Hi, we need our first proper product: a tugger train that takes parts from the store to the assembly lines. It's one electric tractor, which the driver stands on and steers by hand, pulling five trailers. Each trailer takes one of the pallet trolleys the plants already own: 1310 mm long and 820 mm deep over the guide faces, on their own castors, up to 500 kg each. The stations are on the right of the aisle, so one person has to get a trolley in or out on that side without uncoupling anything. Total towed weight is 1500 kg, trailers included. Two pilot customers are waiting and we have no factory of our own, so I want something ordinary suppliers can start on now. After that we expect about 30 trains a year. It's a mid-priced product: solid, no luxury.

The aisles decide a lot. The train must turn inside a 5.5 m circle, and on a steady bend the last trailer should run within 50 mm of the first one's track, because there are racks on both sides. Gates are 1.2 m wide and the parking bay is 16 m long. Floors are concrete, sometimes damp after scrubbing, with ramps up to 2 %. Top speed is 6 km/h. Fully loaded it should stop within 4 m from that speed, also going down the ramp.

Drivers get on and off all day, so keep the step under 200 mm and give them something to lean on. The train must not drive with nobody aboard, and it needs an emergency stop. They should be able to uncouple the tractor standing up. Count on two hours of actual driving per shift, with charging overnight from a normal socket.

## Design

## What the route asks

Rolling resistance on smooth concrete is about 1.5 %. I estimate the tractor at 247 kg and allow an 80 kg driver, so the loaded train is about 1827 kg.

- Level: 1827 × 9.81 × 0.015 = 269 N at the tyre.
- Up 2 %: 1827 × 9.81 × 0.035 = 627 N.
- Shock at a coupling: I take 5 kN, about ten times the steady ramp pull.

Five trailers weigh nearly 500 kg, so about 1000 kg remains for trolleys. Any bay may hold 500 kg, but not all five at once.

## Carrying the trolley and keeping one track

| Choice | Taken | Alternative | Why it loses |
|---|---|---|---|
| Load | Trolley rolls on its own castors | Lift it | Needs power in each trailer, and a frame for 500 kg |
| Frame | C in plan, open to the right | Flat deck | Every trolley must climb onto it |
| Steering | Both axles, in opposite directions | Fixed rear axle | With this wheelbase and a hitch radius of 2.36 m, the second trailer has no circle left |
| Front-to-rear link | Turning shaft along the beam | Rod between the levers | It crosses the trolley's room |

The bay is 1326 mm between acetal strips, 8 mm more than the trolley at each end. Buffers stop the trolley at the beam, and two flip-over latches hold it with 9.5 mm of play.

The axles lie 830 mm from the trailer's middle and the rear coupling 1050 mm. For identical circles the drawbar would measure √(1050² − 830²) = 643 mm from steering axis to eye. Mine is 665 mm, so each trailer runs slightly inside the one ahead: 7 mm at 2.1 m radius, 9 mm at full lock.

At 28° of lever lock the radius is 830 / tan 28° = 1.56 m. The tie rods then turn the inner wheel 32° and the outer 24°; ideal would be 33° and 24°.

The 22 mm shaft is 1350 mm between its levers and twists 0.4° for each 10 Nm. Turning the two rear wheels at standstill takes about 4 Nm. For a jammed wheel I allow 200 Nm at each lever.

## Grip at one driven wheel

The front wheel drives and steers. The 24 V motor gives 4.3 Nm through 16:1; I rate the wheel at 60 Nm lasting and 150 Nm peak. The ramp needs 627 N × 0.1 m = 63 Nm, 5 % over the lasting figure; the motor's heating has to be checked for the plants' longest ramp. At 2600 rpm the 200 mm wheel runs 6.1 km/h.

Grip is the harder limit. I estimate 1975 N on the wheel at rest and 1725 N while pulling uphill. That requires a friction of 627 / 1725 = 0.36; I count on 0.4 when damp. Three nose weights, 50 kg together and 897 mm ahead of the rear axle, supply about 660 N of this. With only two, a damp ramp would leave 596 N of grip against 621 N; without any, the wheel would slip at a friction of 0.5.

The fork has one leg, so the wheel comes off sideways. Across its row of holes 98.5 × 12 mm remains: 1975 N × 68 mm / (98.5 × 12² / 6) = 57 MPa at rest, a sixth of yield. Sliding sideways at 0.7 adds 90 MPa. Shocks at sills and fatigue at the holes have still to be worked out.

Turning the tiller at standstill takes 0.7 × 1975 N × 17 mm = 24 Nm, against 30 Nm allowed for the driver. Taper roller bearings carry the stem.

Two lock blocks on the cowl stop the tiller at 19°, which the tightest circle takes. Past that the trailer's lock would be used up, and a longer turn would fold the first drawbar. The driver's 30 Nm press on a block with about 630 N; two M6 screws hold it. The blocks come off for service, and welded stops at 90° then guard the leads.

The 5 Nm brake gives 5 × 16 / 0.1 = 800 N at the tyre. Down the ramp, 800 + 269 − 358 = 711 N stops the train in about 3.6 m.

## Couplings that find their pin

The ears stand 28 mm apart and their bevels open the mouth to 42 mm. A round throat stops the eye under the pin. A spherical bearing in the eye takes up ramps. At 5 kN the 20 mm pin sees at most 5000 × 40 / 4 / 776 = 64 MPa.

The tractor's pin is lifted by a knob 780 mm above the floor and locks up or down. Its spring pushes it down with 53 N at the top. The trailers' pins have clips.

## Pieces for ordinary shops

Thirty trains do not pay for moulds or dies. Cutting, bending, turning and welding suit both the pilots and the series.

| Pieces | Material | Process and what it asks |
|---|---|---|
| Trailer beam, tubes, legs | S355 tube | Sawn, mitred, welded, powder coated |
| Decks, guide plates, most of the tractor's tub | S235, mostly 4–5 mm | Laser-cut; bends of simple radius |
| Steering levers, fork crowns | S355, 12 mm | Laser-cut; a full diameter of M12 thread |
| Drawbar straps | S355, 40 × 8 mm | Laser-cut, bent at 20 mm radius |
| Lock blocks | S355, 20 mm | Laser-cut, drilled |
| Stem, coupling pins | 42CrMo4 | Turned |
| Strips; buffers, latch discs | Acetal | Sawn; turned |
| Nose weights | S235 flat bar | Sawn, drilled |
| Lid; mat | Aluminium 5052; EPDM | Laser-cut |
| Head cover, display pod, lead tray | PA12 | Nylon powder printing, no tooling |

Bought: motor, reducer, brake, controller, charger, batteries, wheels, swivel heads, ball joints, bearings and controls.

## Power and moving leads

Two 12 V, 100 Ah batteries lie under the platform. Level driving takes about 269 × 1.67 / 0.75 = 600 W, so two hours use half of the 2.4 kWh. The built-in 12 A charger returns that overnight and blocks driving.

The drive's leads wind 515° round the stem in one sleeve; the coil opens and closes over ±90° of tiller. The trailers need no wiring. A film switch under the mat senses the driver. The stop button cuts the contactor and drops the brake.

## Building and servicing it

1. Weld and coat the frames and tub.
2. Link levers and forks on the bench, then bolt them under the decks.
3. Fit shaft, wheels and drawbar; set the wheels parallel by the tie rods.
4. Raise the complete steering unit into the tub from below.
5. Close the nose, then fit rear wheels, electrics, batteries, lid, column, lock blocks and hitch.

For service, the nose weights slide off one at a time. Behind the nose cover, wheel or brake comes out forward, once the lock blocks are off and the tiller stands at a 90° stop.

## Check against the brief

The model that follows still lacks two things named below: the gentle emergency stop in bends and the first trailer's parking brake. Both hold up its release, so suppliers can't start yet.

| Target | Verdict |
|---|---|
| Trolley 1310 × 820 mm, 500 kg, from the right | Met in length and depth: 1326 and 829.5 mm. Height isn't shown: the plants must confirm faces at 348–398 mm for the strips and buffers, and at 223–293 mm for the latches |
| 1500 kg up 2 % | Met by estimate when dry: 0.7 × 1725 = 1208 N of grip against 627 N. Not shown when damp: 0.4 × 1725 = 690 N leaves only 63 N for starting. A light driver leaves less grip, so starting on a damp ramp has to be tested with one; if the wheel slips, it needs more weight |
| 6 km/h | Met on straights; the controller slows to 3.3 km/h in a 2.1 m radius |
| Stop within 4 m | 3.6 m calculated, which leaves the brake a quarter of a second to close; to be tested. On damp floors the tyre is at the edge of sliding: its load at rest gives 0.4 × 1975 = 790 N of grip against the brake's 800 N. To be tested there too; if it slides, the wheel needs more weight or the trailers need brakes |
| 5.5 m circle | Met: 4.7 m over the tractor's nose, with the last trailer at full lock |
| Tracking within 50 mm | 36 mm calculated at full lock; to be tested |
| 1.2 m gates, 16 m parking | Met: 1.0 m and 13.9 m |
| Step under 200 mm | Met: 170 mm |
| Lean support, standing release | Met on level floor. On a ramp the release is missed, because the trailers roll away, as below |
| No driving unmanned, emergency stop | Provided; to be tested. In bends the emergency stop is missed and must change first, as below |
| Two hours' driving, overnight charge | Met by estimate for one shift a day; to be tested. A second would empty the batteries, so the plants must say how many they run |
| Middle price | Not costed; suppliers' quotes are needed |

Weak spots:

- The trailers have no brakes and grip with their own weight only. Loaded ones go first; an emergency stop in the tightest circle can still push the first trailer off its track. In bends the motor must brake gently first, and a safety timer then cut the contactor and drop the brake; force and delay have to be worked out.
- Uncoupled on a 2 % ramp, the trailers roll away against 1.5 % resistance. The first one needs a parking brake on all four wheels: at friction 0.4 its own weight, nearly 100 kg, then holds about 385 N, against 1500 × 9.81 × 0.02 = 294 N even without that resistance. Further back, the train may be parted on level floor only; until the brake is worked out, with a lever that the driver reaches standing, this goes for the tractor too.
- In reverse, or in a U-turn with the lock blocks left off, the first drawbar can still meet the hitch bracket and lever the trailer round. The straps are S355 for this; the force on them has to be worked out, and it needs a proof test.
- The mass budget is 645 kg. My estimates above come to about 738 kg, and the specification states that. The budget is missed by 93 kg: the frames and tub must get lighter, or the buyer be asked for a higher one.

design.py (build123d, millimetres) builds the pieces and their assembly, and ends with product, the parts list, where each made piece names the folder of its shop programs. Its other words: bodies: what moves as one, the first standing still; joins: how the copies of a body hold; joints: a tree, each at 0 in the pose drawn; stops: copies that meet at the end of a range; loops: pins that close a linkage; couples: gears, screws, belts and cables; rolls: how it runs on the floor; springs: their two ends; cables: drawn only; order: each copy with the way it comes from, and how far; show: about six seconds of the product at work; along: threaded on before the wire is fixed; carries: the load of its use; yearly: how many are made in a year; spec: the ratings, loads, sizes and flows of such a product; drives: what moves each axis; tools: tool points with their payload. Part 1 of 4:

FILE: design.py
"""Tugger train: a stand-on electric tractor and five track-following C-frame trailers.

Each vehicle is laid out in a frame of its own: x forward, y to the left, z up from the floor.
"""
import math
from collections import defaultdict
from functools import cache

from build123d import *


TRACTOR_AT, TRACTOR_HEADING = (-2145, -65), 85
CIRCLE_AT = (60, -80)  # where the axes of the wheels meet
TRACTOR_LOCK = 16  # handlebar to the right
COUPLING_ANGLES = (20, 47, 44, 46, 39)  # each drawbar against the vehicle ahead
DRAWBAR_ANGLES = (22, 21, 21, 19, 26)  # each drawbar against its own trailer

# ---------------------------------------------------------------- trailer frame
FRAME_LENGTH, FRAME_TOP = 1900, 310
TUBE, TUBE_WALL, TUBE_R = 40, 3, 5
LIGHT_WALL = 2  # of the legs, the inner tubes and the front one, which carry no coupling
BEAM_WIDTH = 80
BAY_HALF_DEPTH = 410  # centre line to the beam, and to the open side; the bay takes a trolley of 1310 x 820
MODULE_LENGTH = 280
LEG_FOOT = 120
DRAIN_D, DRAIN_X = 6, 600
SHEET, SHEET_R = 5, 6  # latch guards and cheeks, the tractor's floor and lid
DECK = 4
PLATE, PLATE_R = 8, 10  # fork cheeks, hoops, straps
LEVER_THICK = 12  # steering levers, fork crowns, drop levers: a full diameter of thread for each ball stud
DECK_INSET, DECK_LAP, APRON_INSET = 5, 20, 6
CAP_SIZE = (52, 36, 3)
GUIDE_TOP, GUIDE_THICK, GUIDE_NOTCH = 393, 4, (45, 18)
STRIP_THICK, STRIP_HEIGHT, STRIP_TOP, STRIP_PITCH = 12, 50, 398, 340
STRIP_SINK = 17.5  # the M6 countersunk heads lie 2 below the face that wears
ROLLER_BORE, SINK_D, SINK_DEPTH = 8.2, 14, 10.1  # the heads of their screws lie deep in buffers and latch discs
POST_X, POST_Y, POST_SIZE = 550, 430, (55, 15, 85)
BUFFER_D, BUFFER_THICK, BUFFER_Z = 40, 22, 372
HOOP_X, HOOP_KNEE, HOOP_END, HOOP_Z, HOOP_WIDTH = 724, 800, 880, 160, 40
GUARD_REACH, GUARD_LEAD, GUARD_NOSE, GUARD_HEIGHT = 88, 32, 130, 40
END_X = FRAME_LENGTH / 2
BAY_X = END_X - MODULE_LENGTH
MODULE_X = END_X - MODULE_LENGTH / 2
UNDERSIDE = FRAME_TOP - TUBE
DECK_Z = UNDERSIDE - DECK
APRON_Y = APRON_INSET - BAY_HALF_DEPTH
GUIDE_X = BAY_X + TUBE_R
STRIP_Z = STRIP_TOP - STRIP_HEIGHT / 2

# ---------------------------------------------------------------- trailer running gear
AXLE_X, HALF_TRACK = 830, 300
WHEEL_D, WHEEL_RIM, WHEEL_WIDTH, WHEEL_HUB, WHEEL_BORE = 200, 150, 50, 60, 20  # on two bearings 6204
SWIVEL_PLATE, SWIVEL_HOLES = (135, 110, 6), (105, 80)  # castor top plate, EN 12532
SWIVEL_D, SWIVEL_HEIGHT, SWIVEL_PIN, SWIVEL_STUD = 90, 40, 27, 22
STUD_HOLE, SLEEVE_BORE = 20.5, 12.5
PIVOT_BOSS_D, PIVOT_PLATE, PIVOT_HEIGHT = 65, (60, 100, 4), 10  # on the decks, over the pivots of the levers: round at the rear, oblong over the drawbar
PIVOT_RECESS = (32, 3)
KING_PIN_THREAD = 20  # M10, in the middle of a swivel head
FORK_WIDTH, FORK_EYE, ARM_WIDTH = 70, 22, 32  # too deep a U for the press brake, the fork is welded from three plates
FORK_GAP, AXLE_LENGTH = 61, 60.6  # between welded cheeks, and the sleeve or axle that slides in when they are coated
FORK_TAB, FORK_LEAD_IN = (10, 30), 1.5  # a tab locates each cheek in the crown, and a chamfer leads the wheel in
ARM_LENGTH = 112
TAIL_LENGTH, TAIL_SPREAD, TAIL_LINK = 112, 48, 90  # the spread gives the inner wheel the greater lock
LEVER_HUB = 45
NOSE_WIDTH, FLANK_WIDTH, FLANK_END = 124, 164, 175  # the front lever's flanks meet the stop pegs
STEER_LOCK, PEG_D, PEG_X, PEG_FOOT = 28, 20, 926, 210  # on full lock the frames of two trailers stay apart
SHAFT_D, SHAFT_Y, SHAFT_Z = 22, 465, 245
PIVOT_D, PIVOT_THREAD = 12, 20  # shoulder screws ISO 7379
SHAFT_BUSH, SHAFT_FLOAT = (PIVOT_D, 14, 9, 20, 1), 2.5  # bore, outside, length, flange and its thickness; end play for the welded frame
DROP_X, DROP_LENGTH, DROP_REST = 675, 110, -12  # the drop levers swing behind the faces of the strips; running straight, they lean toward the bay
BALL_RISE, SOCKET_LENGTH, SOCKET_THREAD = 20, 50, 22  # sealed ball joint M12
ROD_D, ROD_IN, ROD_THREAD = 12, 18, 32
LEVER_TOP = DECK_Z - SWIVEL_HEIGHT
CHEEK_LENGTH = LEVER_TOP - LEVER_THICK - WHEEL_D / 2
SHAFT_END = HOOP_X - PLATE / 2 - SHAFT_BUSH[4] - SHAFT_FLOAT

# ---------------------------------------------------------------- drawbar and coupling
HINGE_REACH, DRAWBAR_LENGTH = 260, 405
HINGE_D, HINGE_SLEEVE, HINGE_PLAY = 32, 20, 0.08  # the play comes off the sleeve
HINGE_BUSH = (HINGE_SLEEVE, 23, 21.5, 30, 1.5)
HITCH_LOCK, COUPLING_LOCK, HINGE_PITCH = 65, 90, 10  # behind the tractor, between two trailers, up and down
STRAP_HEIGHT, STRAP_R, STRAP_STATIONS = 40, 20, (60, 215, 290)
WEB_X, WEB_THICK, BRAKE_SCREW = 44, 12, 63  # the brass tip of the screw bears on the hinge tube and keeps a free drawbar level
TONGUE_WIDTH, TONGUE_THICK, TONGUE_ROOT, EYE_R = 30, 15, 225, 30
EYE_BEARING = (20, 35, 12, 24)  # spherical plain bearing GE20 HO: bore, outside, outer and inner width
EYE_SEAT = EYE_BEARING[1] - 0.04
HITCH_X = 1050
HITCH_WIDTH, HITCH_THICK, JAW_THICK, JAW_HEIGHT, JAW_BOLTS = 120, 12, 10, 72, 86
EAR_R, EAR_THICK, EAR_GAP, PIN_D, EAR_HOLE = 33, 12, 28, 20, 20.5
JAW_ROOT, HITCH_ROOT = 25, 68  # half widths of the ears at their welds
EAR_BEVEL, BEVEL_ANGLE = 12, 30  # the bevels open the mouth to 42, and lead the eye in
THROAT_R, JAW_LIP, HITCH_LIP, THROAT_FLARE = EYE_R + 1, 23, 5, 55  # the throat stops the eye under the pin; its lips clear the drawbar's swing
PIN_HEAD, CLIP_HOLE = (32, 12), 4.5
HITCH_Z = LEVER_TOP - LEVER_THICK / 2
STRAP_Y = NOSE_WIDTH / 2 + HINGE_BUSH[4] + 0.5 + PLATE / 2
EAR_OUT = EAR_GAP / 2 + EAR_THICK
JAW_REACH = HITCH_X - END_X - HITCH_THICK - JAW_THICK

# ---------------------------------------------------------------- load latch
LATCH_X, LATCH_Z, LATCH_LENGTH, LATCH_TAIL, LATCH_WIDTH = 771, 204, 130, 36, 32
LATCH_THICK, LATCH_HUB, LATCH_TIP = 10, 52, 48
LATCH_BORE, LATCH_SLEEVE = 20, 11.5  # the lever turns on a sleeve of that length, with 0.6 to 2 of end play over the plate's tolerance
PLUNGER = (16, 24, 10, 3.5)  # ball plunger, 50 to 110 N: thread, length, ball, stroke
DETENT_R, DETENT_HOLE, DETENT_RIM, DETENT_SPIGOT = 32, 7, 9, 20  # its ball drops into the lever, open and shut, and holds it with 2.7 N m
LATCH_OPEN = 41  # it leans outward, past centre
DISC_D, DISC_THICK = 70, 22
BOSS_D, BOSS_LENGTH, STUD_D, STUD_REACH, SPIGOT_D = 25, 38, 16, 40, 12
BOSS_THREAD, STUD_THREAD, PLUNGER_THREAD = 21, 15, 27
CHEEK_OUTLINE = ((-58, -42), (72, -42), (14, 19), (-52, 13))
STUD_LEAD = math.degrees(math.asin((LATCH_WIDTH + STUD_D) / 2 / STUD_REACH))
LATCH_THROW = 180 - 2 * STUD_LEAD
STUD_ANGLE = math.radians(LATCH_OPEN - LATCH_THROW - STUD_LEAD)
STUD_AT = (STUD_REACH * math.sin(STUD_ANGLE), STUD_REACH * math.cos(STUD_ANGLE))
STUD_LENGTH = BOSS_LENGTH + LATCH_SLEEVE
DETENT_ANGLE = math.radians(LATCH_OPEN - LATCH_THROW + 180)  # behind the tail of the shut lever
DETENT_LIFT = (PLUNGER[2] - math.sqrt(PLUNGER[2] ** 2 - DETENT_HOLE ** 2)) / 2  # how deep the ball sits in the lever
DETENT_AT = (DETENT_R * math.sin(DETENT_ANGLE), DETENT_R * math.cos(DETENT_ANGLE))

# ---------------------------------------------------------------- tractor body; its origin lies under the hitch pin
TUB, TUB_R = 4, 5  # sheet of the tub
FLOOR_Z, RIM_Z, MAT_THICK = 44, 162, 3
TAIL_X, NOSE_X, HALF_WIDTH = 30, 902, 360
WALL_X, WALL_THICK, NOTCH_Y = 110, 12, 150  # the wall that carries the hitch, in the notch of the platform
PLATFORM = ((WALL_X, NOTCH_Y), (TAIL_X, NOTCH_Y), (TAIL_X, 295), (130, HALF_WIDTH), (595, HALF_WIDTH), (NOSE_X, 265), (NOSE_X, 0))
STEER_X, WELL, WELL_OPENING = 765, 133, 262
COWL_TOP, COWL_HALF, COWL_THICK, COWL_R = 310, 56, 6, 8
REAR_X, REAR_Y, REAR_D, REAR_RIM, CHEEK_HEIGHT = 105, 250, 125, 100, 40  # rear wheels, far back, so that the drive wheel bears more
AXLE_THREAD = 20  # in each end of a rear axle
BALLAST_X, BALLAST_THICK, BALLAST_INSET = 640, 25, 4  # plates that load the drive wheel, and carry the electrics
DOOR, DOOR_SCREW_Z = 210, 140  # behind the nose cover the wheel well is open, so that wheel and brake come off forward
JAMB_X = NOSE_X + 6  # the door's jambs stand proud, so that the cover clears their welds
WEIGHT, WEIGHT_COUNT, WEIGHT_Z = (450, 80, 60), 3, 80  # flat bars, low before the nose cover and under the charger's port, that press the drive wheel to the floor
WEIGHT_R, WEIGHT_CHAMFER, WEIGHT_RECESS = 3, 6, (33, 20)  # the bar's edges, its front corners, and the counterbore for a nut, DIN 974-2
WEIGHT_STUD = (10, 180, 12, 32)  # DIN 939: thread, length, end in the jamb, thread for the nut
ARCH, HATCH, HATCH_THICK = ((90, 0), (45, 52)), ((112, 0), (80, 72)), 2  # the door's top in the cowl, and its cover: half width, and way up the slope
HATCH_SCREWS = [(k * x, y) for x, y in ((100, 11), (68, 62)) for k in (1, -1)]
SKID_AT, SKID_D, SKID_CLEAR, SKID_SINK = (660, 300), 60, 25, 27  # they catch the platform when the driver steps on at a corner
SKID_WASHER, SKID_WASHERS = (10.5, 30, 2.5), 3  # one is taken out for each 3 mm that the tyre wears
BATTERY, BATTERY_PLAY, KERB_HEIGHT = (395, 286, 110), 3, 20  # front-terminal blocks, lying flat
CROSS_BAR = 24  # square bar before the batteries
LUG_SIZE = (24, 30)
PAD_SIZE, PACKING_SIZE = (300, 200, 4), (200, 16, 4)  # foam, squeezed to the play above, behind and beside each battery
LID_SCREWS = ((TAIL_X + TUB + 12, 185, 0), (400, HALF_WIDTH - TUB - 12, 90), (700, WELL + TUB + 12, 90))  # x, y, turn of the lug
# bought electrics: middle on the ballast plate, size
CONTROLLER_AT, CONTROLLER = (800, -197), (150, 105, 55)
CHARGER_AT, CHARGER = (808, 195), (176, 100, 75)
CONTACTOR_AT, CONTACTOR = (680, -205), (72, 50, 60)
FUSE_AT, FUSE = (660, 205), (40, 110, 35)
FUSE_BOX_AT, FUSE_BOX = (700, 222), (30, 80, 32)
PRESENCE_X, PRESENCE, PRESENCE_TAIL = 480, (200, 400, 1), 322  # under the mat
WELL_HOLES = ((STEER_X - 104, 135, 28), (STEER_X - 72, 135, 16))  # x, z, diameter: motor leads, control cable
SLOT, SLOT_Z, PORT = (20, 50, 7), 101, (36, 28, 5)  # for the cables in the spine; for the charger's plug
INLET_SIZE, INLET_PITCH, INLET_COUNT, INLET_AT = (60, 8), 85, 4, (405, 325)  # in the floor beside each battery, 18 cm2: air comes in, water runs out
OUTLET_SIZE, OUTLET_PITCH, OUTLET_COUNT, OUTLET_ALONG, OUTLET_Z = (32, 6), 13, 10, 235, 138  # high in each side of the nose, 18 cm2
FLOOR_DRAIN, FLOOR_DRAINS = 10, ((160, 100), (160, 325), (594, 265), (634, 180), (634, 290))  # one in each corner that could hold water
ISOLATOR_ALONG, ISOLATOR_Z, ISOLATOR_D, ISOLATOR_DEPTH = 120, 112, 48, 34  # main switch in the left side of the nose
ISOLATOR_FLANGE, ISOLATOR_SCREWS, ISOLATOR_STUDS = (64, 64, 4), 50, 24
BOOT_D, BOOT_LENGTH, POWER_D = 24, 11, 9  # rubber boots on the battery terminals, cable of 25 mm2
LID_NOTCH = (8, 220)  # it lifts straight past the hitch
BRACKET_X, BRACKET_WIDTH, BRACKET_FOOT, BRACKET_TOP = -25, 200, 60, 330
BRACKET_BOLTS = [(y, z) for y in (-55, 55) for z in (85, 140)]
POST, POST_WALL, POST_R, POST_TOP, POST_BOLTS, POST_HOLES = 60, 4, 7, 1005, (268, 305), (850, 940)
POST_SLEEVE = 16  # the bolts draw on sleeves, so that they do not crush the tubes
STUB, STUB_FOOT, CRADLE_Z, CRADLE_WIDTH = 50, 810, 1052, 320  # stub and cross tube are of one square section
CRADLE_HEEL, CRADLE_TIP = 42, 22  # radii of the cheeks, round the cross tube and round the axle
ROLLER_X, ROLLER_Z, ROLLER_D, ROLLER_AXLE = 120, 1124, 100, 25  # the pad lies 4 off the cross tube
ROD_COVER_TOP, COVER_THICK, KNOB_Z, KNOB_D = 690, 2, 780, 32
KNOB_FLOOR = 1.5  # of its thread, above its middle: the knob tightens on the rod's end
DROP_PIN_HEAD, PULL_ROD_D, PIN_LIFT = (30, 20), 10, 60
PIN_SPRING = (1.6, 16, 40, 215)  # wire, outside, active coils, free length: 25 N on the lowered pin, 53 N on the lifted one
LOCK_PIN, LOCK_Z, LOCK_TURN, LOCK_DIP = (4, 30, 0.8), 580, 40, 4  # a cross pin in the rod drops into a pocket of the gate at either end of the lift
GATE_THICK, GATE_SLOT = 3, 6
ROD_COVER_BACK, ROD_GUIDE, GUIDE_SCREWS = -21, (36, 50, 15), 30
FLOOR_TOP = FLOOR_Z + SHEET
BALLAST_TOP = FLOOR_TOP + BALLAST_THICK
PORT_Z = BALLAST_TOP + CHARGER[2] - 12
SKID_THICK = FLOOR_Z - SKID_CLEAR - SKID_WASHERS * SKID_WASHER[2]
JAMB_Y = (DOOR / 2 + WELL) / 2
WELL_X = STEER_X - WELL - TUB
BACK_X = WALL_X - PLATE
POST_AT = BACK_X - POST / 2
STUB_AT = BACK_X - POST_WALL - STUB / 2
HITCH_TOP = BRACKET_TOP + JAW_THICK
BATTERY_X, BATTERY_Y = WELL_X - CROSS_BAR - BATTERY[0], (BATTERY[1] + TUB) / 2
BULKHEAD_X, KERB_Y = BATTERY_X - BATTERY_PLAY - TUB, TUB / 2 + BATTERY[1] + BATTERY_PLAY
DUCT_X = WELL_X - 15
NUT_TOP = HITCH_TOP + DROP_PIN_HEAD[1] + 8.4
GUIDES_Z = (540, ROD_COVER_TOP - ROD_GUIDE[2] / 2)  # the spring bears on the lower one
GATE_X = ROD_COVER_BACK + COVER_THICK + ROD_GUIDE[0]
SPRING_TOP = GUIDES_Z[0] - ROD_GUIDE[2] / 2

# ---------------------------------------------------------------- tractor steering, along its axis from the floor
CROWN_TOP, CROWN_THICK, CROWN_WIDTH, CROWN_R = 224, 12, 144, 25  # the fork keeps its full width past the holes for the motor's leads and screws
STEM_D, STEM_BORE, STEM_COLLAR, STEM_TIP, STEM_TOP = 35, 16, 45, 33, 378
STEM_HOLE = STEM_D + 0.2  # in the fork's crown
STEM_WINDOW, STEM_WINDOW_Z = 14, 238
STEM_KEY, STEM_KEY_DEPTH, STEM_KEY_Z = (10, 28, 8), 5, 360  # DIN 6885
HEADSET_OD, HEADSET_WIDTH, HEADSET_CUP = 62, 18, 14  # taper roller bearings 32007
LOWER_BEARING_Z, UPPER_BEARING_Z, SEAL_WIDTH = 256, 312, 8
HEAD_TUBE_D, HEAD_FLANGE, HEAD_FLANGE_THICK, HEAD_PCD = 74, 104, 10, 90
FOOT_D, FOOT_Z, FOOT_SEAT, FOOT_TOP, RING_NUT_D = 72, 314, 321, 372, 52
CLAMP_Z, CLAMP_HEIGHT, CLAMP_SLIT, CROSS_SLIT = 346, 36, 5, 2  # between two cross slits, the foot's rear half is a clamp
PINCH_X, PINCH_SEAT = -25, 14  # its screw
TRAY_D, TRAY_FLOOR, TRAY_RIM, TRAY_HUB = 172, 4, 13, (72, 5)  # it carries the leads, which lie round the stem in a sleeve
TRAY_WINDOW, TRAY_WINDOW_Y, TRAY_PCD = (64, 22, 8), 66, 84
SLEEVE_D, SLEEVE_CLIP = 20, (1.5, 19, 12)  # its P-clips: band, reach to the screw, width
COIL_START, COIL_END, HEAD_CLIP_Z = 50, 255, 284  # on the tray, and on the head tube: 515 deg of turn, at a mean radius of 48 to 69 from stop to stop
TILLER_LOCK, STOP_SECTION, STOP_REACH = 19, (16, 12), 50  # a finger on the column meets two lock blocks on the cowl and, with these off, two stops at 90 deg
LOCK_BLOCK, LOCK_SCREWS = (40, 55, 50, 20), ((47.5, 32), (47.5, 44))  # its rear, front and outer side from the steering axis, and its thickness
COLUMN_D, COLUMN_WALL, COLUMN_TOP, HEAD_TILT = 60, 3, 1206, 28
HORN_AT, HORN, HORN_HOLE = (25, -82, 1090), (70, 80, 70), 10
HORN_WIRE_D, CONTROL_D = 4, 7

# ---------------------------------------------------------------- head, on the sloping top of the column
HEAD_MIDDLE, HEAD_PLATE = 25, (230, 150)
HEAD_SECTIONS = ((0, 230, 150, 26), (40, 220, 144, 28), (68, 196, 122, 24))  # height, length, width, corner radius
SHELL = 3
COLUMN_FLANGE, FLANGE_SCREWS = 92, 68
BAR_D, BAR_WALL, BAR_R = 25, 2, 50
BAR_PATH = ((110, 35), (110, 255), (-60, 185), (-60, 35))
COVER_SCREWS = [(x, y) for x in (-25, 75) for y in (-60, 60)]
KEY_AT, HORN_BUTTON_AT, STOP_AT = (-30, 28), (-30, -28), (24, 26)
THROTTLE_AT, THROTTLE_PAD, WING_LENGTH = (30, -76, 24), (34, 7), 40  # in the right wall, under the thumb of the hand on the front bar
PANEL_HOLE, SWITCH_DEPTH = 22.3, 40  # IEC 60947-5-1
POD_X, POD = 88, (60, 104, 58)
POD_SCREWS, POD_HOLE, GASKET, GASKET_GAP = 84, 36, 2, 1.4
BOARD, BOARD_SCREWS, BOARD_HOLE, BOARD_Z, LED_PITCH = (48, 70, 1.6), 58, 3.2, 28, 7
SOCKETS = {"harness": (-12.5, 21), "stop": (5, 21), "key": (17.5, 22), "throttle": (-14, -21), "button": (8, -21), "horn": (17.5, -21)}  # on top of the board
HEAD_HEIGHT = HEAD_SECTIONS[-1][0]

# ---------------------------------------------------------------- hub drive, along the wheel's axis from its middle, +z to the fork
DRIVE_D, TYRE_BORE, TYRE_BAND, TYRE_WIDTH, DRIVE_RATIO = 200, 160, 170, 70, 16
MOTOR_D, MOTOR_FACE, MOTOR_BACK, MOTOR_PILOT, MOTOR_THREAD = 136, -4, 62, 24, 15
ROTOR_D, ROTOR_SPAN = 72, (10, 48)
MOTOR_PCD, FACE_PCD, REDUCER_PILOT = 124, 126, 70
LEAD_PCD, LEAD_HOLE, LEAD_D, LEAD_ANGLES = 112, 8.5, 6, (252, 264, 276, 288)
TAIL_D, TAIL_ANGLE = 3, 312  # the encoder's lead
GLAND = (8, 3)  # each lead leaves the motor's back through a potted gland
COMB, COMB_Y, COMB_RISE, COMB_SCREWS, BRAKE_LEAD_X = (94, 27, 12), -82, 20, 80, -29  # holds the leads on the fork
SHAFT_TIP, SHAFT_SPAN, KEY_SIZE, KEY_DEPTH, KEYS_Z = 14, (-23, 97), (5, 16, 5), 3, (-13, 84)  # keys to DIN 6885
REDUCER_D, REDUCER_FLANGE, REDUCER_END, OUTPUT_D, OUTPUT_Z, OUTPUT_PCD, OUTPUT_PILOT = 110, 8, -48, 80, -56, 63, 45
HUB_DISC, HUB_BORE = 8, 146
BRAKE_D, BRAKE_LENGTH, BRAKE_FLANGE, BRAKE_PCD = 89, 42, 6, 72  # 5 N m: 800 N at the tyre
BRAKE_RING, BRAKE_SOCKET, RELEASE_LENGTH, RELEASE_THROW = (55, 2), 50, 70, 30  # its O-ring, the top of its socket, and its hand release
BRAKE_Z, PILOT_TOP = MOTOR_BACK + CROWN_THICK, MOTOR_BACK + 6

# ---------------------------------------------------------------- fasteners
# Screws and studs in tapped holes are set with thread lock, which is not among the joins
PITCH = {3: 0.5, 4: 0.7, 5: 0.8, 6: 1, 8: 1.25, 10: 1.5, 12: 1.75, 16: 2}
CLEARANCE = {3: 3.4, 4: 4.5, 5: 5.5, 6: 6.6, 8: 9, 10: 11, 12: 13}
CAP_HEADS = {4: (7, 3), 5: (8.5, 4), 6: (10, 5), 8: (13, 6), 10: (16, 8), 12: (18, 10)}  # ISO 4762: head, key
HEXAGONS = {6: 10, 8: 13, 10: 16, 12: 18}
SUNK_HEAD = 2.24  # ISO 10642, times the thread
POINT = 0.3  # a drill's point, times its diameter
UP, DOWN = (Align.CENTER, Align.CENTER, Align.MIN), (Align.CENTER, Align.CENTER, Align.MAX)


# ================================================================ sketches that several pieces use
def sin(degrees):
    return math.sin(math.radians(degrees))


def cos(degrees):
    return math.cos(math.radians(degrees))


def corner(sketch, point):
    return sketch.vertices().sort_by_distance((*point[:2], 0))[0]


def half_section(*points):
    """Half section of a round piece in the XZ plane, from corners (r, z) or (r, z, chamfer)."""
    corners = []
    for before, here, after in zip(points[-1:] + points[:-1], points, points[1:] + points[:1]):
        at = Vector(here[:2])
        corners += [at + (Vector(to[:2]) - at).normalized() * here[2] for to in (before, after)] if len(here) > 2 else [at]
    return Plane.XZ * Face(Wire.make_polygon(corners))


def tapped(size, mouth, depth, way=1):
    """Corners of a blind tapped hole on the axis, from its point to its mouth; it runs along way * z."""
    core, drilled = round(size - PITCH[size], 1), depth + 3 * PITCH[size]
    return ((0, mouth + way * (drilled + POINT * core)), (core / 2, mouth + way * drilled), (core / 2, mouth + way * depth),
            (size / 2, mouth + way * depth), (size / 2, mouth))


@cache
def tapped_hole(size, depth):
    """The room of a blind tapped hole, from z = 0 down."""
    with BuildPart() as room:
        revolve(half_section(*tapped(size, 0, depth, -1), (0, 0)), Axis.Z)
    return room.part


def beside(points, distance):
    """The corners of a line that runs so far to the left of the given one."""
    points = [Vector(p) for p in points]
    normals = [Vector(0, 0, 1).cross(b - a).normalized() for a, b in zip(points, points[1:])]
    return [tuple(p + (m + n) * (distance / (1 + m.dot(n))))[:2] for p, m, n in zip(points, normals[:1] + normals, normals + normals[-1:])]


def bent(points, thick, radius):
    """Section of a bent sheet: its middle runs through the points, and each bend has that inside radius."""
    left, right = beside(points, thick / 2), beside(points, -thick / 2)
    with BuildSketch() as section:
        Polygon(*right, *left[::-1], align=None)
        for k in range(1, len(points) - 1):
            a, b, c = (Vector(p) for p in points[k - 1:k + 2])
            inner, outer = (left, right) if (b - a).cross(c - b).Z > 0 else (right, left)
            fillet(corner(section, outer[k]), radius + thick)
            fillet(corner(section, inner[k]), radius)
    return section.sketch


def tube_section(width, height, wall=TUBE_WALL, radius=TUBE_R):
    with BuildSketch() as section:
        RectangleRounded(width, height, radius)
        RectangleRounded(width - 2 * wall, height - 2 * wall, radius - wall, mode=Mode.SUBTRACT)
    return section.sketch


def link_outline(a, radius_a, b, radius_b):
    """Two round ends, joined by their tangents."""
    a, b = Vector(a), Vector(b)
    along, lean = (b - a).normalized(), math.degrees(math.acos((radius_a - radius_b) / (b - a).length))
    left, right = along.rotate(Axis.Z, lean), along.rotate(Axis.Z, -lean)
    with BuildSketch() as outline:
        with BuildLine():
            ThreePointArc(a + left * radius_a, a - along * radius_a, a + right * radius_a)
            Line(a + right * radius_a, b + right * radius_b)
            ThreePointArc(b + right * radius_b, b + along * radius_b, b + left * radius_b)
            Line(b + left * radius_b, a + left * radius_a)
        make_face()
    return outline.sketch


def grid(along, across):
    return [(i * along / 2, j * across / 2) for i in (1, -1) for j in (1, -1)]


def circle_of(diameter, count, start=0):
    return [(diameter / 2 * cos(start + 360 * k / count), diameter / 2 * sin(start + 360 * k / count)) for k in range(count)]


# ================================================================ standard parts
def make_cap_screw(size, length):
    head, key = CAP_HEADS[size]
    with BuildPart() as screw:
        revolve(half_section((0, -length), (size / 2, -length, 0.5), (size / 2, 0), (head / 2, 0), (head / 2, size, 0.08 * size), (0, size)), Axis.Z)
        with BuildSketch(Plane.XY.offset(size)):
            RegularPolygon(key / 2, 6, major_radius=False)
        extrude(amount=-0.55 * size, mode=Mode.SUBTRACT)
    return screw.part


def make_sunk_screw(size, length):
    head = SUNK_HEAD * size
    with BuildPart() as screw:
        revolve(half_section((0, -length), (size / 2, -length, 0.5), (size / 2, (size - head) / 2), (head / 2, 0), (0, 0)), Axis.Z)
        with BuildSketch():
            RegularPolygon(size / 3, 6, major_radius=False)
        extrude(amount=-0.4 * size, mode=Mode.SUBTRACT)
    return screw.part


def make_hex_bolt(size, length):
    with BuildPart() as bolt:
        with BuildSketch():
            RegularPolygon(HEXAGONS[size] / 2, 6, major_radius=False)
        extrude(amount={10: 6.4, 12: 7.5}[size])
        Cylinder(size / 2, length, align=DOWN)
    return bolt.part


def make_stud(size, length, end):
    """DIN 939; its screwed-in end lies under z = 0."""
    with BuildPart() as stud:
        revolve(half_section((0, -end), (size / 2, -end, 0.5), (size / 2, length, 1), (0, length)), Axis.Z)
    return stud.part


def make_nut(size, height, insert=0):
    with BuildPart() as nut:
        with BuildSketch():
            RegularPolygon(HEXAGONS[size] / 2, 6, major_radius=False)
        extrude(amount=height)
        if insert:
            Cylinder(0.47 * HEXAGONS[size], height + insert, align=UP)
        Hole(size / 2)
    return nut.part


def make_shoulder_screw(shoulder, length):
    """ISO 7379; the shoulder's foot lies on z = 0."""
    size, thread, head, height, key = {8: (6, 11, 13, 5.5, 4), 12: (10, 16, 18, 8, 6)}[shoulder]
    neck, radius = 2 * PITCH[size], shoulder / 2 - 0.02
    with BuildPart() as screw:
        revolve(half_section((0, -thread), (size / 2, -thread, 0.09 * size), (size / 2, -neck), (0.4 * size, -neck), (0.4 * size, 0), (radius, 0, 0.3), (radius, length),
                             (head / 2, length), (head / 2, length + height, 0.7), (0, length + height)), Axis.Z)
        with BuildSketch(Plane.XY.offset(length + height)):
            RegularPolygon(key / 2, 6, major_radius=False)
        extrude(amount=-0.6 * height, mode=Mode.SUBTRACT)
    return screw.part


def make_grommet(hole, wall, lead, places=((0, 0),)):
    """It snaps into a wall between z = 0 and z = wall, and grips each lead."""
    rim = hole / 2 + 2
    with BuildPart() as grommet:
        revolve(half_section((0, -1.5), (hole / 2, -1.5), (hole / 2 + 0.5, 0), (hole / 2, 0), (hole / 2, wall), (rim, wall), (rim, wall + 1.5, 1), (0, wall + 1.5)), Axis.Z)
        with Locations(*places):
            Hole(lead / 2)
    return grommet.part


def make_oblong_grommet(size, openings=()):
    """For a cut-out (width, height, corner radius) in the tub's sheet, between z = 0 and z = TUB; each opening is (y, width, height)."""
    width, height, radius = size
    with BuildPart() as grommet:
        for lip, foot, thick in ((0.5, -1.2, 1.2), (0, 0, TUB), (2, TUB, 1.5)):
            with BuildSketch(Plane.XY.offset(foot)):
                RectangleRounded(width + 2 * lip, height + 2 * lip, radius + lip)
                for y, *opening in openings:
                    with Locations((0, y)):
                        RectangleRounded(*opening, 0.3 * min(opening), mode=Mode.SUBTRACT)
            extrude(amount=thick)
    return grommet.part


def make_flanged_bush(bore, outside, length, flange, thick):
    """Plastic plain bush; the flange lies on z = 0, the rest below."""
    inside, end = bore / 2 + 0.04, thick - length
    with BuildPart() as bush:
        revolve(half_section((inside, end), (outside / 2, end, 0.4), (outside / 2, 0), (flange / 2, 0), (flange / 2, thick), (inside, thick)), Axis.Z)
    return bush.part


def make_ring_nut(size, outside, height):
    """Slotted nut with a locking insert."""
    with BuildPart() as nut:
        revolve(half_section((size / 2, 0), (outside / 2 - 3, 0), (outside / 2, 2), (outside / 2, height), (size / 2, height)), Axis.Z)
        with PolarLocations(outside / 2, 4):
            Box(4, 5, 3 * height, mode=Mode.SUBTRACT)
    return nut.part


def make_plunger_body():
    """Its nose lies on z = 0, and its slot points down."""
    size, length, ball, _ = PLUNGER
    room, lip = ball / 2 + 0.05, 0.6
    with BuildPart() as body:
        revolve(half_section((0, -length), (size / 2, -length, 1.3), (size / 2, 0, 1.3), (room - 0.1, 0), (room - 0.1, -lip), (room, -lip), (room, -ball - 0.05), (0, -ball - 0.05)), Axis.Z)
        with Locations((0, 0, -length)):
            Box(size, 2.5, 3, align=UP, mode=Mode.SUBTRACT)
    return body.part


def make_plunger_ball():
    with BuildPart() as ball:
        Sphere(PLUNGER[2] / 2)
    return ball.part


def make_o_ring(bore, cord):
    with BuildPart() as o_ring:
        Torus((bore + cord) / 2, cord / 2)
    return o_ring.part


def make_spring_pin(diameter, length, wall):
    """ISO 8752, as it sits in its hole, from z = 0 down."""
    with BuildPart() as pin:
        revolve(half_section((diameter / 2 - wall, -length), (diameter / 2, -length, wall / 2), (diameter / 2, 0, wall / 2), (diameter / 2 - wall, 0)), Axis.Z)
        Box(diameter, 0.12 * diameter, length, align=(Align.MIN, Align.CENTER, Align.MAX), mode=Mode.SUBTRACT)
    return pin.part


def make_r_clip():
    """DIN 11024, wire 4, as it sits on the 20 mm pin."""
    wire, length = 4, 78
    grip, loop, bend, y = (PIN_D + wire) / 2 + 0.05, 2.4 * wire, 2 * wire, 3.2 * wire
    x = math.sqrt((grip + bend) ** 2 - y ** 2)
    back = -x - math.sqrt((bend + loop) ** 2 - (y - loop) ** 2)
    f, g, tip = loop / (loop + bend), grip / (grip + bend), length + back - loop - wire / 2
    with BuildPart() as clip:
        with BuildLine() as path:
            Line((tip, 0), (back, 0))
            a = TangentArc((back, 0), (back + f * (-x - back), loop + f * (y - loop)), tangent=(-1, 0))
            b = TangentArc(a @ 1, (-g * x, g * y), tangent=a % 1)
            c = TangentArc(b @ 1, (g * x, g * y), tangent=b % 1)
            TangentArc(c @ 1, (x + 0.77 * bend, y - 0.64 * bend), tangent=c % 1)
        with BuildSketch(Plane((tip, 0, 0), z_dir=(-1, 0, 0))):
            Circle(wire / 2)
        sweep(path=path.line)
    return clip.part


def make_wheel_tread(diameter, rim):
    with BuildPart() as tread:
        Cylinder(diameter / 2, WHEEL_WIDTH)
        chamfer(tread.edges().filter_by(GeomType.CIRCLE), 4)
        Hole(rim / 2)
    return tread.part


def make_wheel_centre(rim):
    with BuildPart() as centre:
        Cylinder(rim / 2, WHEEL_WIDTH)
        Hole(rim / 2 - 5)
        with PolarLocations(rim / 4 + 10, 6):
            Box(rim / 2 - 28, 6, 0.75 * WHEEL_WIDTH)  # spokes
        Cylinder(29, WHEEL_HUB - 1)
        Hole(21)
        with Locations((0, 0, WHEEL_HUB / 2), (0, 0, -WHEEL_HUB / 2)):
            Cylinder(23.53, 29.2, mode=Mode.SUBTRACT)  # seats of the bearings
    return centre.part


def make_wheel_bearings():
    """Two sealed bearings 6204 and the spacer between them."""
    half = [(12.5, WHEEL_HUB / 2 - 14.5), (23.5, WHEEL_HUB / 2 - 14.5), (23.5, WHEEL_HUB / 2 - 0.5), (12.5, WHEEL_HUB / 2 - 0.5), (12.5, WHEEL_HUB / 2), (WHEEL_BORE / 2, WHEEL_HUB / 2)]
    with BuildPart() as bearings:
        revolve(half_section(*half, *[(r, -z) for r, z in half[::-1]]), Axis.Z)
    return bearings.part


def make_swivel_plate():
    """Fixed part of a sealed double ball swivel head; its top face lies on z = 0."""
    with BuildPart() as plate:
        with BuildSketch():
            RectangleRounded(*SWIVEL_PLATE[:2], 12)
            with Locations(*grid(*SWIVEL_HOLES)):
                Circle(CLEARANCE[10] / 2, mode=Mode.SUBTRACT)
        extrude(amount=-SWIVEL_PLATE[2])
        revolve(half_section((0, -1), (28, -1), (28, -18), (36, -18), (36, -28), (0, -28)), Axis.Z)
        Hole(5, KING_PIN_THREAD)  # M10
    return plate.part


def make_swivel_rotor():
    """Its turning part, with an M20 x 1 stud and a drive pin."""
    foot = -SWIVEL_HEIGHT
    with BuildPart() as rotor:
        revolve(half_section((0, foot - SWIVEL_STUD), (10, foot - SWIVEL_STUD, 0.6), (10, foot), (SWIVEL_D / 2, foot, 4), (SWIVEL_D / 2, -8, 3), (28.05, -8), (28.05, -17.95),
                             (36.05, -17.95), (36.05, -28.05), (0, -28.05)), Axis.Z)
        with Locations((SWIVEL_PIN, 0, foot)):
            Cylinder(3.98, LEVER_THICK - 2, align=DOWN)
    return rotor.part


def make_ball_stud():
    """The ball lies at the origin; the M12 stud points down."""
    with BuildPart() as stud:
        Sphere(10)
        Cylinder(5, BALL_RISE, align=DOWN)
        with BuildSketch(Plane.XY.offset(-BALL_RISE)):
            RegularPolygon(8.5, 6, major_radius=False)
        extrude(amount=5)
        with Locations((0, 0, -BALL_RISE)):
            Cylinder(6, LEVER_THICK + 1, align=DOWN)
    return stud.part


def make_ball_socket():
    """The tapped shank points along x."""
    with BuildPart() as socket:
        revolve(half_section((0, 12), (15, 12, 3), (15, -4.5), (0, -4.5)), Axis.Z)
        with BuildSketch(Plane.YZ.offset(12)):
            Circle(8.5)
        extrude(amount=SOCKET_LENGTH - 12)
        with BuildSketch(Plane.YZ.offset(SOCKET_LENGTH)):
            Circle(ROD_D / 2)
        extrude(amount=-SOCKET_THREAD, mode=Mode.SUBTRACT)
        Sphere(10.03, mode=Mode.SUBTRACT)
    return socket.part


def make_eye_ring():
    with BuildPart() as ring:
        Cylinder(EYE_BEARING[1] / 2, EYE_BEARING[2])
        Sphere(14.53, mode=Mode.SUBTRACT)
    return ring.part


def make_eye_ball():
    with BuildPart() as ball:
        Sphere(14.5)
        Cylinder(12, EYE_BEARING[3])
        Cylinder(EYE_BEARING[1], EYE_BEARING[3], mode=Mode.INTERSECT)
        Hole(EYE_BEARING[0] / 2)
    return ball.part


# ================================================================ trailer frame
# A piece that serves both ends of a trailer is symmetric about its own XZ plane.
def make_side_beam():
    with BuildPart() as beam:
        extrude(Plane.YZ * tube_section(BEAM_WIDTH, TUBE), END_X - TUBE, both=True)
        with Locations((DRAIN_X, 0, -TUBE / 2), (-DRAIN_X, 0, -TUBE / 2)):
            Cylinder(DRAIN_D / 2, 2 * TUBE_WALL + 2, mode=Mode.SUBTRACT)  # vents for welding
    return beam.part


def cross_tube(wall, reach, hand=0):
    """Runs along x from its mitre on the leg to reach; with a hand, that end is mitred for the corner."""
    with BuildPart() as tube:
        extrude(Plane.YZ.offset(-BAY_HALF_DEPTH) * tube_section(TUBE, TUBE, wall), BAY_HALF_DEPTH + reach + abs(hand) * TUBE)
        split(bisect_by=Plane((TUBE / 2 - BAY_HALF_DEPTH, 0, 0), z_dir=(1, 0, 1)))
        if hand:
            split(bisect_by=Plane((reach, 0, 0), z_dir=(-1, hand, 0)))
    return tube.part


CORNER_Y = BAY_HALF_DEPTH + BEAM_WIDTH - TUBE / 2 - 2


def make_inner_tube():
    return cross_tube(LIGHT_WALL, BAY_HALF_DEPTH)


def make_front_tube():
    return cross_tube(LIGHT_WALL, CORNER_Y, 1)


def make_rear_tube():
    return cross_tube(TUBE_WALL, CORNER_Y, -1)


def make_leg():
    with BuildPart() as leg:
        extrude(Plane.XY.offset(TUBE / 2) * tube_section(TUBE, TUBE, LIGHT_WALL), LEG_FOOT - FRAME_TOP)
        split(bisect_by=Plane((0, 0, 0), z_dir=(-1, 0, -1)))
    return leg.part


def make_corner_cap():
    with BuildPart() as cap:
        with BuildSketch():
            RectangleRounded(*CAP_SIZE[:2], 3)
        extrude(amount=CAP_SIZE[2])
    return cap.part


def deck(end):
    """Floor of a module, folded down between the legs as an apron. Its origin lies under the middle of the module."""
    middle, gap = DECK / 2, MODULE_LENGTH - 2 * TUBE
    inner, outer = -gap / 2 - DECK_LAP, MODULE_LENGTH / 2 - DECK_INSET
    with BuildPart() as plate:
        fold = bent([(APRON_Y + middle, LEG_FOOT - DECK_Z), (APRON_Y + middle, middle), (0, middle)], DECK, SHEET_R)
        extrude(Plane.YZ * fold, gap / 2, both=True)
        with BuildSketch():
            with Locations((end * (inner + outer) / 2, TUBE - BAY_HALF_DEPTH + 6)):
                RectangleRounded(outer - inner, 2 * BAY_HALF_DEPTH - TUBE - 6 + DECK_LAP, 4, align=(Align.CENTER, Align.MIN))
        extrude(amount=DECK)
        with Locations(*[(end * (AXLE_X - MODULE_X), y, DECK) for y in (-HALF_TRACK, 0, HALF_TRACK)]):
            with Locations(*grid(*SWIVEL_HOLES)):
                Hole(CLEARANCE[10] / 2, DECK)
        with Locations((end * (AXLE_X - MODULE_X), 0, DECK)):
            Hole(CLEARANCE[10] / 2, DECK)  # for the screw in the lever's king pin
        with BuildSketch(Plane.XZ.offset(-APRON_Y)):
            for (x, z), spigot in (((0, 0), SPIGOT_D), (STUD_AT, SPIGOT_D), (DETENT_AT, DETENT_SPIGOT)):
                with Locations((end * (LATCH_X + x - MODULE_X), LATCH_Z + z - DECK_Z)):
                    Circle(spigot / 2 + 0.15)
        extrude(amount=-DECK, mode=Mode.SUBTRACT)
    return plate.part


def make_front_deck():
    return deck(1)


def make_rear_deck():
    return deck(-1)


def make_guide_plate():
    length, height = GUIDE_NOTCH
    with BuildPart() as plate:
        with BuildSketch(Plane.XZ) as outline:
            Rectangle(2 * BAY_HALF_DEPTH, GUIDE_TOP - FRAME_TOP, align=(Align.CENTER, Align.MIN))
            fillet(outline.vertices().group_by(Axis.Y)[-1], 5)
            with GridLocations(2 * BAY_HALF_DEPTH, 0, 2, 1):
                RectangleRounded(2 * length, 2 * height, 5, mode=Mode.SUBTRACT)  # clear of the welds at the tube's ends
            with Locations(*[(k * STRIP_PITCH, STRIP_Z - FRAME_TOP) for k in (-1, 0, 1)]):
                Circle(CLEARANCE[6] / 2, mode=Mode.SUBTRACT)
        extrude(amount=GUIDE_THICK / 2, both=True)
    return plate.part


def make_guide_strip():
    with BuildPart() as strip:
        Box(2 * BAY_HALF_DEPTH, STRIP_HEIGHT, STRIP_THICK, align=DOWN)
        with GridLocations(STRIP_PITCH, 0, 3, 1):
            CounterSinkHole(CLEARANCE[6] / 2, STRIP_SINK / 2, counter_sink_angle=90)
    return strip.part


def make_stop_post():
    width, thick, height = POST_SIZE
    with BuildPart() as post:
        with BuildSketch(Plane.XZ) as outline:
            Rectangle(width, height, align=Align.MIN)
            fillet(corner(outline, (width, height)), 25)
        extrude(amount=thick / 2, both=True)
        with Locations(Plane((0, 0, BUFFER_Z - FRAME_TOP), z_dir=(-1, 0, 0))):
            add(tapped_hole(6, 14), mode=Mode.SUBTRACT)
    return post.part


def bumper(diameter, thick):
    """A plastic roller with room for the head of its screw; its back lies on z = 0."""
    with BuildPart() as disc:
        revolve(half_section((ROLLER_BORE / 2, 0), (diameter / 2, 0, 1), (diameter / 2, thick, 3), (SINK_D / 2, thick),
                             (SINK_D / 2, thick - SINK_DEPTH), (ROLLER_BORE / 2, thick - SINK_DEPTH)), Axis.Z)
    return disc.part


def make_buffer():
    return bumper(BUFFER_D, BUFFER_THICK)


def make_hoop():
    """Guards the drop lever and the wheel, and carries the torsion shaft; its origin lies on the shaft."""
    low, top = HOOP_Z + PLATE / 2 - SHAFT_Z, UNDERSIDE - SHAFT_Z
    knee, end = Vector(HOOP_KNEE - HOOP_X, low), Vector(HOOP_END - HOOP_X, top)
    slope = (end - knee).normalized()
    end -= slope * (PLATE / 2 * slope.X / slope.Y)  # the upper corner meets the beam
    window = knee + slope * (-low / slope.Y)
    with BuildPart() as hoop:
        extrude(Plane.XZ * bent([(0, top), (0, low), tuple(knee), tuple(end)], PLATE, PLATE_R), HOOP_WIDTH / 2, both=True)
        with BuildSketch(Plane.YZ):
            Circle(SHAFT_BUSH[1] / 2)  # H7 for the bush
        extrude(amount=PLATE, both=True, mode=Mode.SUBTRACT)
        with BuildSketch(Plane((window.X, 0, 0), x_dir=(slope.X, 0, slope.Y), z_dir=(slope.Y, 0, -slope.X))):
            SlotOverall(26, 14)  # for the key of the pivot screw
        extrude(amount=PLATE, both=True, mode=Mode.SUBTRACT)
    return hoop.part


def make_latch_guard():
    half = (MODULE_LENGTH - TUBE) / 2
    side = [(0, -half), (GUARD_LEAD, -half), (GUARD_REACH, -GUARD_NOSE / 2)]
    with BuildPart() as guard:
        extrude(bent(side + [(x, -y) for x, y in side[::-1]], SHEET, SHEET_R), GUARD_HEIGHT, dir=(0, 0, 1))
    return guard.part


def make_stop_peg():
    with BuildPart() as peg:
        Cylinder(PEG_D / 2, DECK_Z - PEG_FOOT, align=UP)
    return peg.part

# ================================================================ load latch
def apron_post(diameter, length, size, depth):
    """Stands on z = 0; its spigot is plug welded in the apron."""
    with BuildPart() as post:
        revolve(half_section((0, -DECK), (SPIGOT_D / 2, -DECK, 0.5), (SPIGOT_D / 2, 0), (diameter / 2, 0), (diameter / 2, length, 0.5), *tapped(size, length, depth, -1)[::-1]), Axis.Z)
    return post.part


def make_latch_boss():
    return apron_post(BOSS_D, BOSS_LENGTH, 10, BOSS_THREAD)


def make_latch_stud():
    return apron_post(STUD_D, STUD_LENGTH, 8, STUD_THREAD)


def make_detent_boss():
    """Stands on z = 0; it is open at the back for the plunger's screwdriver."""
    size = PLUNGER[0]
    core, end = (size - PITCH[size]) / 2, BOSS_LENGTH - PLUNGER_THREAD
    with BuildPart() as boss:
        revolve(half_section((core, -DECK), (DETENT_SPIGOT / 2, -DECK, 0.5), (DETENT_SPIGOT / 2, 0), (BOSS_D / 2, 0), (BOSS_D / 2, BOSS_LENGTH, 0.5),
                             (size / 2, BOSS_LENGTH), (size / 2, end), (core, end)), Axis.Z)
    return boss.part


def make_latch_sleeve():
    """The pivot's screw clamps it between boss and cheek."""
    return spacer(LATCH_BORE - 0.1, CLEARANCE[10], LATCH_SLEEVE)


def make_latch_lever():
    """Its arm lies on the stud when it is shut, and its tail when it is open; between the two detents, the ball rides on a sector."""
    track = [(DETENT_R * sin(180 - share * LATCH_THROW), DETENT_R * cos(180 - share * LATCH_THROW)) for share in (0, 0.5, 1)]
    with BuildPart() as lever:
        with BuildSketch(Plane.XZ):
            Circle(DETENT_R + DETENT_RIM)
            Polygon((0, 0), *[(2 * x, 2 * z) for x, z in track], align=None, mode=Mode.INTERSECT)
            add(link_outline((0, 0), LATCH_HUB / 2, track[-1], DETENT_RIM))
            add(link_outline((0, -LATCH_TAIL), LATCH_WIDTH / 2, (0, LATCH_LENGTH), LATCH_WIDTH / 2))
            with Locations((0, LATCH_LENGTH)):
                Circle(LATCH_TIP / 2)
                Circle(CLEARANCE[8] / 2, mode=Mode.SUBTRACT)
            Circle(LATCH_BORE / 2, mode=Mode.SUBTRACT)
            with Locations(track[0], track[-1]):
                Circle(DETENT_HOLE / 2, mode=Mode.SUBTRACT)
        extrude(amount=LATCH_THICK / 2, both=True)
    return lever.part


def make_latch_cheek():
    with BuildPart() as cheek:
        with BuildSketch(Plane.XZ) as outline:
            Polygon(*CHEEK_OUTLINE, align=None)
            fillet(outline.vertices(), 6)
            Circle(CLEARANCE[10] / 2, mode=Mode.SUBTRACT)
            with Locations(STUD_AT):
                Circle(CLEARANCE[8] / 2, mode=Mode.SUBTRACT)
        extrude(amount=SHEET / 2, both=True)
    return cheek.part


def make_latch_disc():
    return bumper(DISC_D, DISC_THICK)


# ================================================================ trailer steering
def make_pivot_boss():
    """Its screw draws the king pin of the rear lever up against the deck, and it stiffens the deck there."""
    bore, recess, seat = CLEARANCE[10] / 2, PIVOT_RECESS[0] / 2, PIVOT_HEIGHT - PIVOT_RECESS[1]
    with BuildPart() as boss:
        revolve(half_section((bore, 0), (PIVOT_BOSS_D / 2, 0, 0.5), (PIVOT_BOSS_D / 2, PIVOT_HEIGHT, 1.5), (recess, PIVOT_HEIGHT, 0.5), (recess, seat), (bore, seat)), Axis.Z)
    return boss.part


def make_pivot_plate():
    """It does the same for the front lever, and spreads the drawbar's tilting moment over the deck."""
    with BuildPart() as plate:
        with BuildSketch():
            RectangleRounded(*PIVOT_PLATE)
        extrude(amount=PIVOT_HEIGHT)
        with Locations((0, 0, PIVOT_HEIGHT)):
            CounterSinkHole(CLEARANCE[10] / 2, 10 * SUNK_HEAD / 2, counter_sink_angle=90)
    return plate.part


def make_fork_crown():
    """Its top lies on z = 0, under the swivel head; the steering arm points to -x."""
    with BuildPart() as crown:
        with BuildSketch() as outline:
            RectangleRounded(FORK_WIDTH + 10, FORK_GAP + 2 * PLATE + 12, 6)
            add(link_outline((-ARM_LENGTH, 0), ARM_WIDTH / 2, (0, 0), ARM_WIDTH / 2))
            fillet(outline.vertices().filter_by_position(Axis.Y, -ARM_WIDTH, ARM_WIDTH).filter_by_position(Axis.X, -FORK_WIDTH, 0), 10)
            with PolarLocations(FORK_GAP / 2, 2, 90):
                Rectangle(2 * PLATE, FORK_TAB[1] + 0.2, align=(Align.MIN, Align.CENTER), mode=Mode.SUBTRACT)
            for x, diameter in ((0, STUD_HOLE), (SWIVEL_PIN, 8), (-ARM_LENGTH, 12)):  # stud, drive pin, M12
                with Locations((x, 0)):
                    Circle(diameter / 2, mode=Mode.SUBTRACT)
        extrude(amount=-LEVER_THICK)
    return crown.part


def make_fork_cheek():
    """The axle lies at the origin, and the face toward the wheel on z = 0. Both cheeks are bolted to a spacer of the gap's length for welding."""
    with BuildPart() as cheek:
        extrude(link_outline((0, 0), FORK_EYE, (CHEEK_LENGTH, 0), FORK_WIDTH / 2), PLATE, dir=(0, 0, -1))
        chamfer(cheek.edges().group_by(Axis.Z)[-1], FORK_LEAD_IN)
        split(bisect_by=Plane.YZ.offset(CHEEK_LENGTH), keep=Keep.BOTTOM)
        with Locations((CHEEK_LENGTH, 0, 0)):
            Box(*FORK_TAB, PLATE, align=(Align.MIN, Align.CENTER, Align.MAX))
        Hole(CLEARANCE[12] / 2)
    return cheek.part


def spacer(outside, bore, length):
    with BuildPart() as sleeve:
        revolve(half_section((bore / 2, -length / 2), (outside / 2, -length / 2, 0.5), (outside / 2, length / 2, 0.5), (bore / 2, length / 2)), Axis.Z)
    return sleeve.part


def make_axle_sleeve():
    return spacer(WHEEL_BORE - 0.04, SLEEVE_BORE, AXLE_LENGTH)


def steering_lever(nose):
    """Its top lies on z = 0; the tail points to -x, and the front lever's nose carries the drawbar."""
    tail = [(10, LEVER_HUB), (-TAIL_LENGTH - 18, TAIL_SPREAD + 22)]
    head = [(HINGE_REACH - HINGE_D / 2, NOSE_WIDTH / 2), (HINGE_REACH - HINGE_D, NOSE_WIDTH / 2), (FLANK_END, FLANK_WIDTH / 2), (FLANK_END - 45, FLANK_WIDTH / 2)] if nose else [(LEVER_HUB, LEVER_HUB - 20)]
    with BuildPart() as lever:
        with BuildSketch() as outline:
            Polygon(*head, *tail, *[(x, -y) for x, y in (head + tail)[::-1]], align=None)
            fillet(outline.vertices().filter_by_position(Axis.X, -HINGE_REACH, FLANK_END), 14)
            for place, diameter in (((0, 0), STUD_HOLE), ((SWIVEL_PIN, 0), 8), ((-TAIL_LINK, 0), 12), ((-TAIL_LENGTH, TAIL_SPREAD), 12), ((-TAIL_LENGTH, -TAIL_SPREAD), 12)):
                with Locations(place):
                    Circle(diameter / 2, mode=Mode.SUBTRACT)
        extrude(amount=-LEVER_THICK)
    return lever.part


def make_front_lever():
    return steering_lever(True)


def make_rear_lever():
    return steering_lever(False)


def make_torsion_shaft():
    end = [*tapped(10, SHAFT_END, PIVOT_THREAD, -1), (SHAFT_D / 2, SHAFT_END)]
    with BuildPart() as shaft:
        revolve(half_section(*end, *[(p[0], -p[1], *p[2:]) for p in end[::-1]]), Axis.Z)
    return shaft.part


def make_drop_lever():
    with BuildPart() as lever:
        with BuildSketch(Plane.XZ):
            add(link_outline((0, 0), 22, (0, -DROP_LENGTH), 15))
            Circle(SHAFT_D / 2 + 0.15, mode=Mode.SUBTRACT)
            with Locations((0, -DROP_LENGTH)):
                Circle(6, mode=Mode.SUBTRACT)  # M12
        extrude(amount=LEVER_THICK / 2, both=True)
    return lever.part


def tail_balls(angle):
    """Ball centres on the front lever's tail at that lock to the right: left tie rod, right tie rod, cross link."""
    return [Vector(-x, y, z).rotate(Axis.Z, -angle) + Vector(AXLE_X, 0, LEVER_TOP)
            for x, y, z in ((TAIL_LENGTH, TAIL_SPREAD, BALL_RISE), (TAIL_LENGTH, -TAIL_SPREAD, BALL_RISE), (TAIL_LINK, 0, -LEVER_THICK - BALL_RISE))]


def arm_ball(side, angle):
    return Vector(AXLE_X - ARM_LENGTH * cos(angle), side * HALF_TRACK + ARM_LENGTH * sin(angle), LEVER_TOP + BALL_RISE)


def drop_ball(angle):
    return Vector(DROP_X + LEVER_THICK / 2 + BALL_RISE, SHAFT_Y + DROP_LENGTH * sin(angle), SHAFT_Z - DROP_LENGTH * cos(angle))


TIE_LENGTH = (arm_ball(1, 0) - tail_balls(0)[0]).length
LINK_LENGTH = (drop_ball(DROP_REST) - tail_balls(0)[2]).length


def crank_angle(ball, other, length):
    """The angle nearest 0 at which ball(angle) lies a link's length from the other end."""
    centre = (ball(0) + ball(180)) / 2
    a, b = (2 * (ball(angle) - centre).dot(other - centre) for angle in (0, 90))
    swing = math.acos(((ball(0) - centre).length ** 2 + (other - centre).length ** 2 - length ** 2) / math.hypot(a, b))
    return min((math.degrees(math.remainder(math.atan2(b, a) + k * swing, math.tau)) for k in (1, -1)), key=abs)


def link_rod(between_balls):
    """M12, right-hand at z = 0 and left-hand at the other end: turning it sets the wheels."""
    with BuildPart() as rod:
        Cylinder(ROD_D / 2, between_balls - 2 * (SOCKET_LENGTH - ROD_IN), align=UP)
        chamfer(rod.edges().filter_by(GeomType.CIRCLE), 1)
    return rod.part


def make_tie_rod():
    return link_rod(TIE_LENGTH)


def make_cross_link():
    return link_rod(LINK_LENGTH)


# ================================================================ drawbar and coupling
def make_hinge_tube():
    end, bore = NOSE_WIDTH / 2, HINGE_BUSH[1] / 2
    with BuildPart() as tube:
        revolve(half_section((bore, -end, 0.5), (HINGE_D / 2, -end, 0.5), (HINGE_D / 2, end, 0.5), (bore, end, 0.5)), Axis.Z)
    return tube.part


def make_hinge_sleeve():
    """The hinge bolt clamps it between the straps; the bushes turn on it."""
    return spacer(HINGE_SLEEVE - HINGE_PLAY, CLEARANCE[12], 2 * STRAP_Y - PLATE)


def make_drawbar_strap():
    """The left one; turned over, it is the right one. The hinge lies on the y axis."""
    first, second, tip = STRAP_STATIONS
    close = (TONGUE_WIDTH + PLATE) / 2
    with BuildPart() as strap:
        extrude(bent([(0, STRAP_Y), (first, STRAP_Y), (second, close), (tip, close)], PLATE, STRAP_R), STRAP_HEIGHT / 2, both=True)
        with Locations(Plane.XZ.offset(-STRAP_Y)):
            Cylinder(STRAP_HEIGHT / 2, PLATE)
            Cylinder(CLEARANCE[12] / 2, PLATE, mode=Mode.SUBTRACT)
    return strap.part


def make_drawbar_web():
    with BuildPart() as web:
        Box(STRAP_HEIGHT - 8, 2 * STRAP_Y - PLATE, WEB_THICK, align=UP)
        Hole(5)  # M10
    return web.part


def make_drawbar_tongue():
    """The eye lies at the origin."""
    with BuildPart() as tongue:
        with BuildSketch() as outline:
            Rectangle(DRAWBAR_LENGTH - TONGUE_ROOT, TONGUE_WIDTH, align=(Align.MAX, Align.CENTER))
            Circle(EYE_R)
            fillet(outline.vertices().filter_by_position(Axis.X, -EYE_R, -1), 20)
            Circle(EYE_SEAT / 2, mode=Mode.SUBTRACT)
        extrude(amount=TONGUE_THICK / 2, both=True)
    return tongue.part


def make_hitch_plate():
    """Its origin lies at the height of the coupling."""
    with BuildPart() as plate:
        with BuildSketch():
            with Locations((-JAW_HEIGHT / 2, 0)):
                RectangleRounded(FRAME_TOP - 2 * TUBE_R - HITCH_Z + JAW_HEIGHT / 2, HITCH_WIDTH, 6, align=(Align.MIN, Align.CENTER))
            with GridLocations(0, JAW_BOLTS, 1, 2):
                Circle(6, mode=Mode.SUBTRACT)  # M12
        extrude(amount=HITCH_THICK)
    return plate.part


def make_jaw_back():
    with BuildPart() as back:
        with BuildSketch():
            RectangleRounded(JAW_HEIGHT, HITCH_WIDTH, 6)
            with GridLocations(0, JAW_BOLTS, 1, 2):
                Circle(CLEARANCE[12] / 2, mode=Mode.SUBTRACT)
        extrude(amount=JAW_THICK)
    return back.part


def ear(reach, root):
    """The pin lies at the origin, and the face toward the eye on z = 0; turned over, the lower ear is the upper one."""
    bevel = EAR_BEVEL * math.tan(math.radians(BEVEL_ANGLE))
    outline = link_outline((0, 0), EAR_R, (reach, 0), root)
    with BuildPart() as plate:
        extrude(Plane.XY.offset(-bevel) * outline, EAR_THICK - bevel, dir=(0, 0, -1))
        extrude(Plane.XY.offset(-bevel) * outline, bevel, taper=90 - BEVEL_ANGLE)
        split(bisect_by=Plane.YZ.offset(reach), keep=Keep.BOTTOM)
        Hole(EAR_HOLE / 2)
    return plate.part


def make_jaw_ear():
    return ear(JAW_REACH, JAW_ROOT)


def make_jaw_throat():
    """The pin lies at the origin."""
    with BuildPart() as throat:
        with BuildSketch():
            with Locations((JAW_LIP, 0)):
                Rectangle(JAW_REACH - JAW_LIP, 2 * JAW_ROOT, align=(Align.MIN, Align.CENTER))
            Circle(THROAT_R, mode=Mode.SUBTRACT)
        extrude(amount=JAW_THICK / 2, both=True)
    return throat.part


CLIP_DROP = 2 * EAR_OUT + CLIP_HOLE
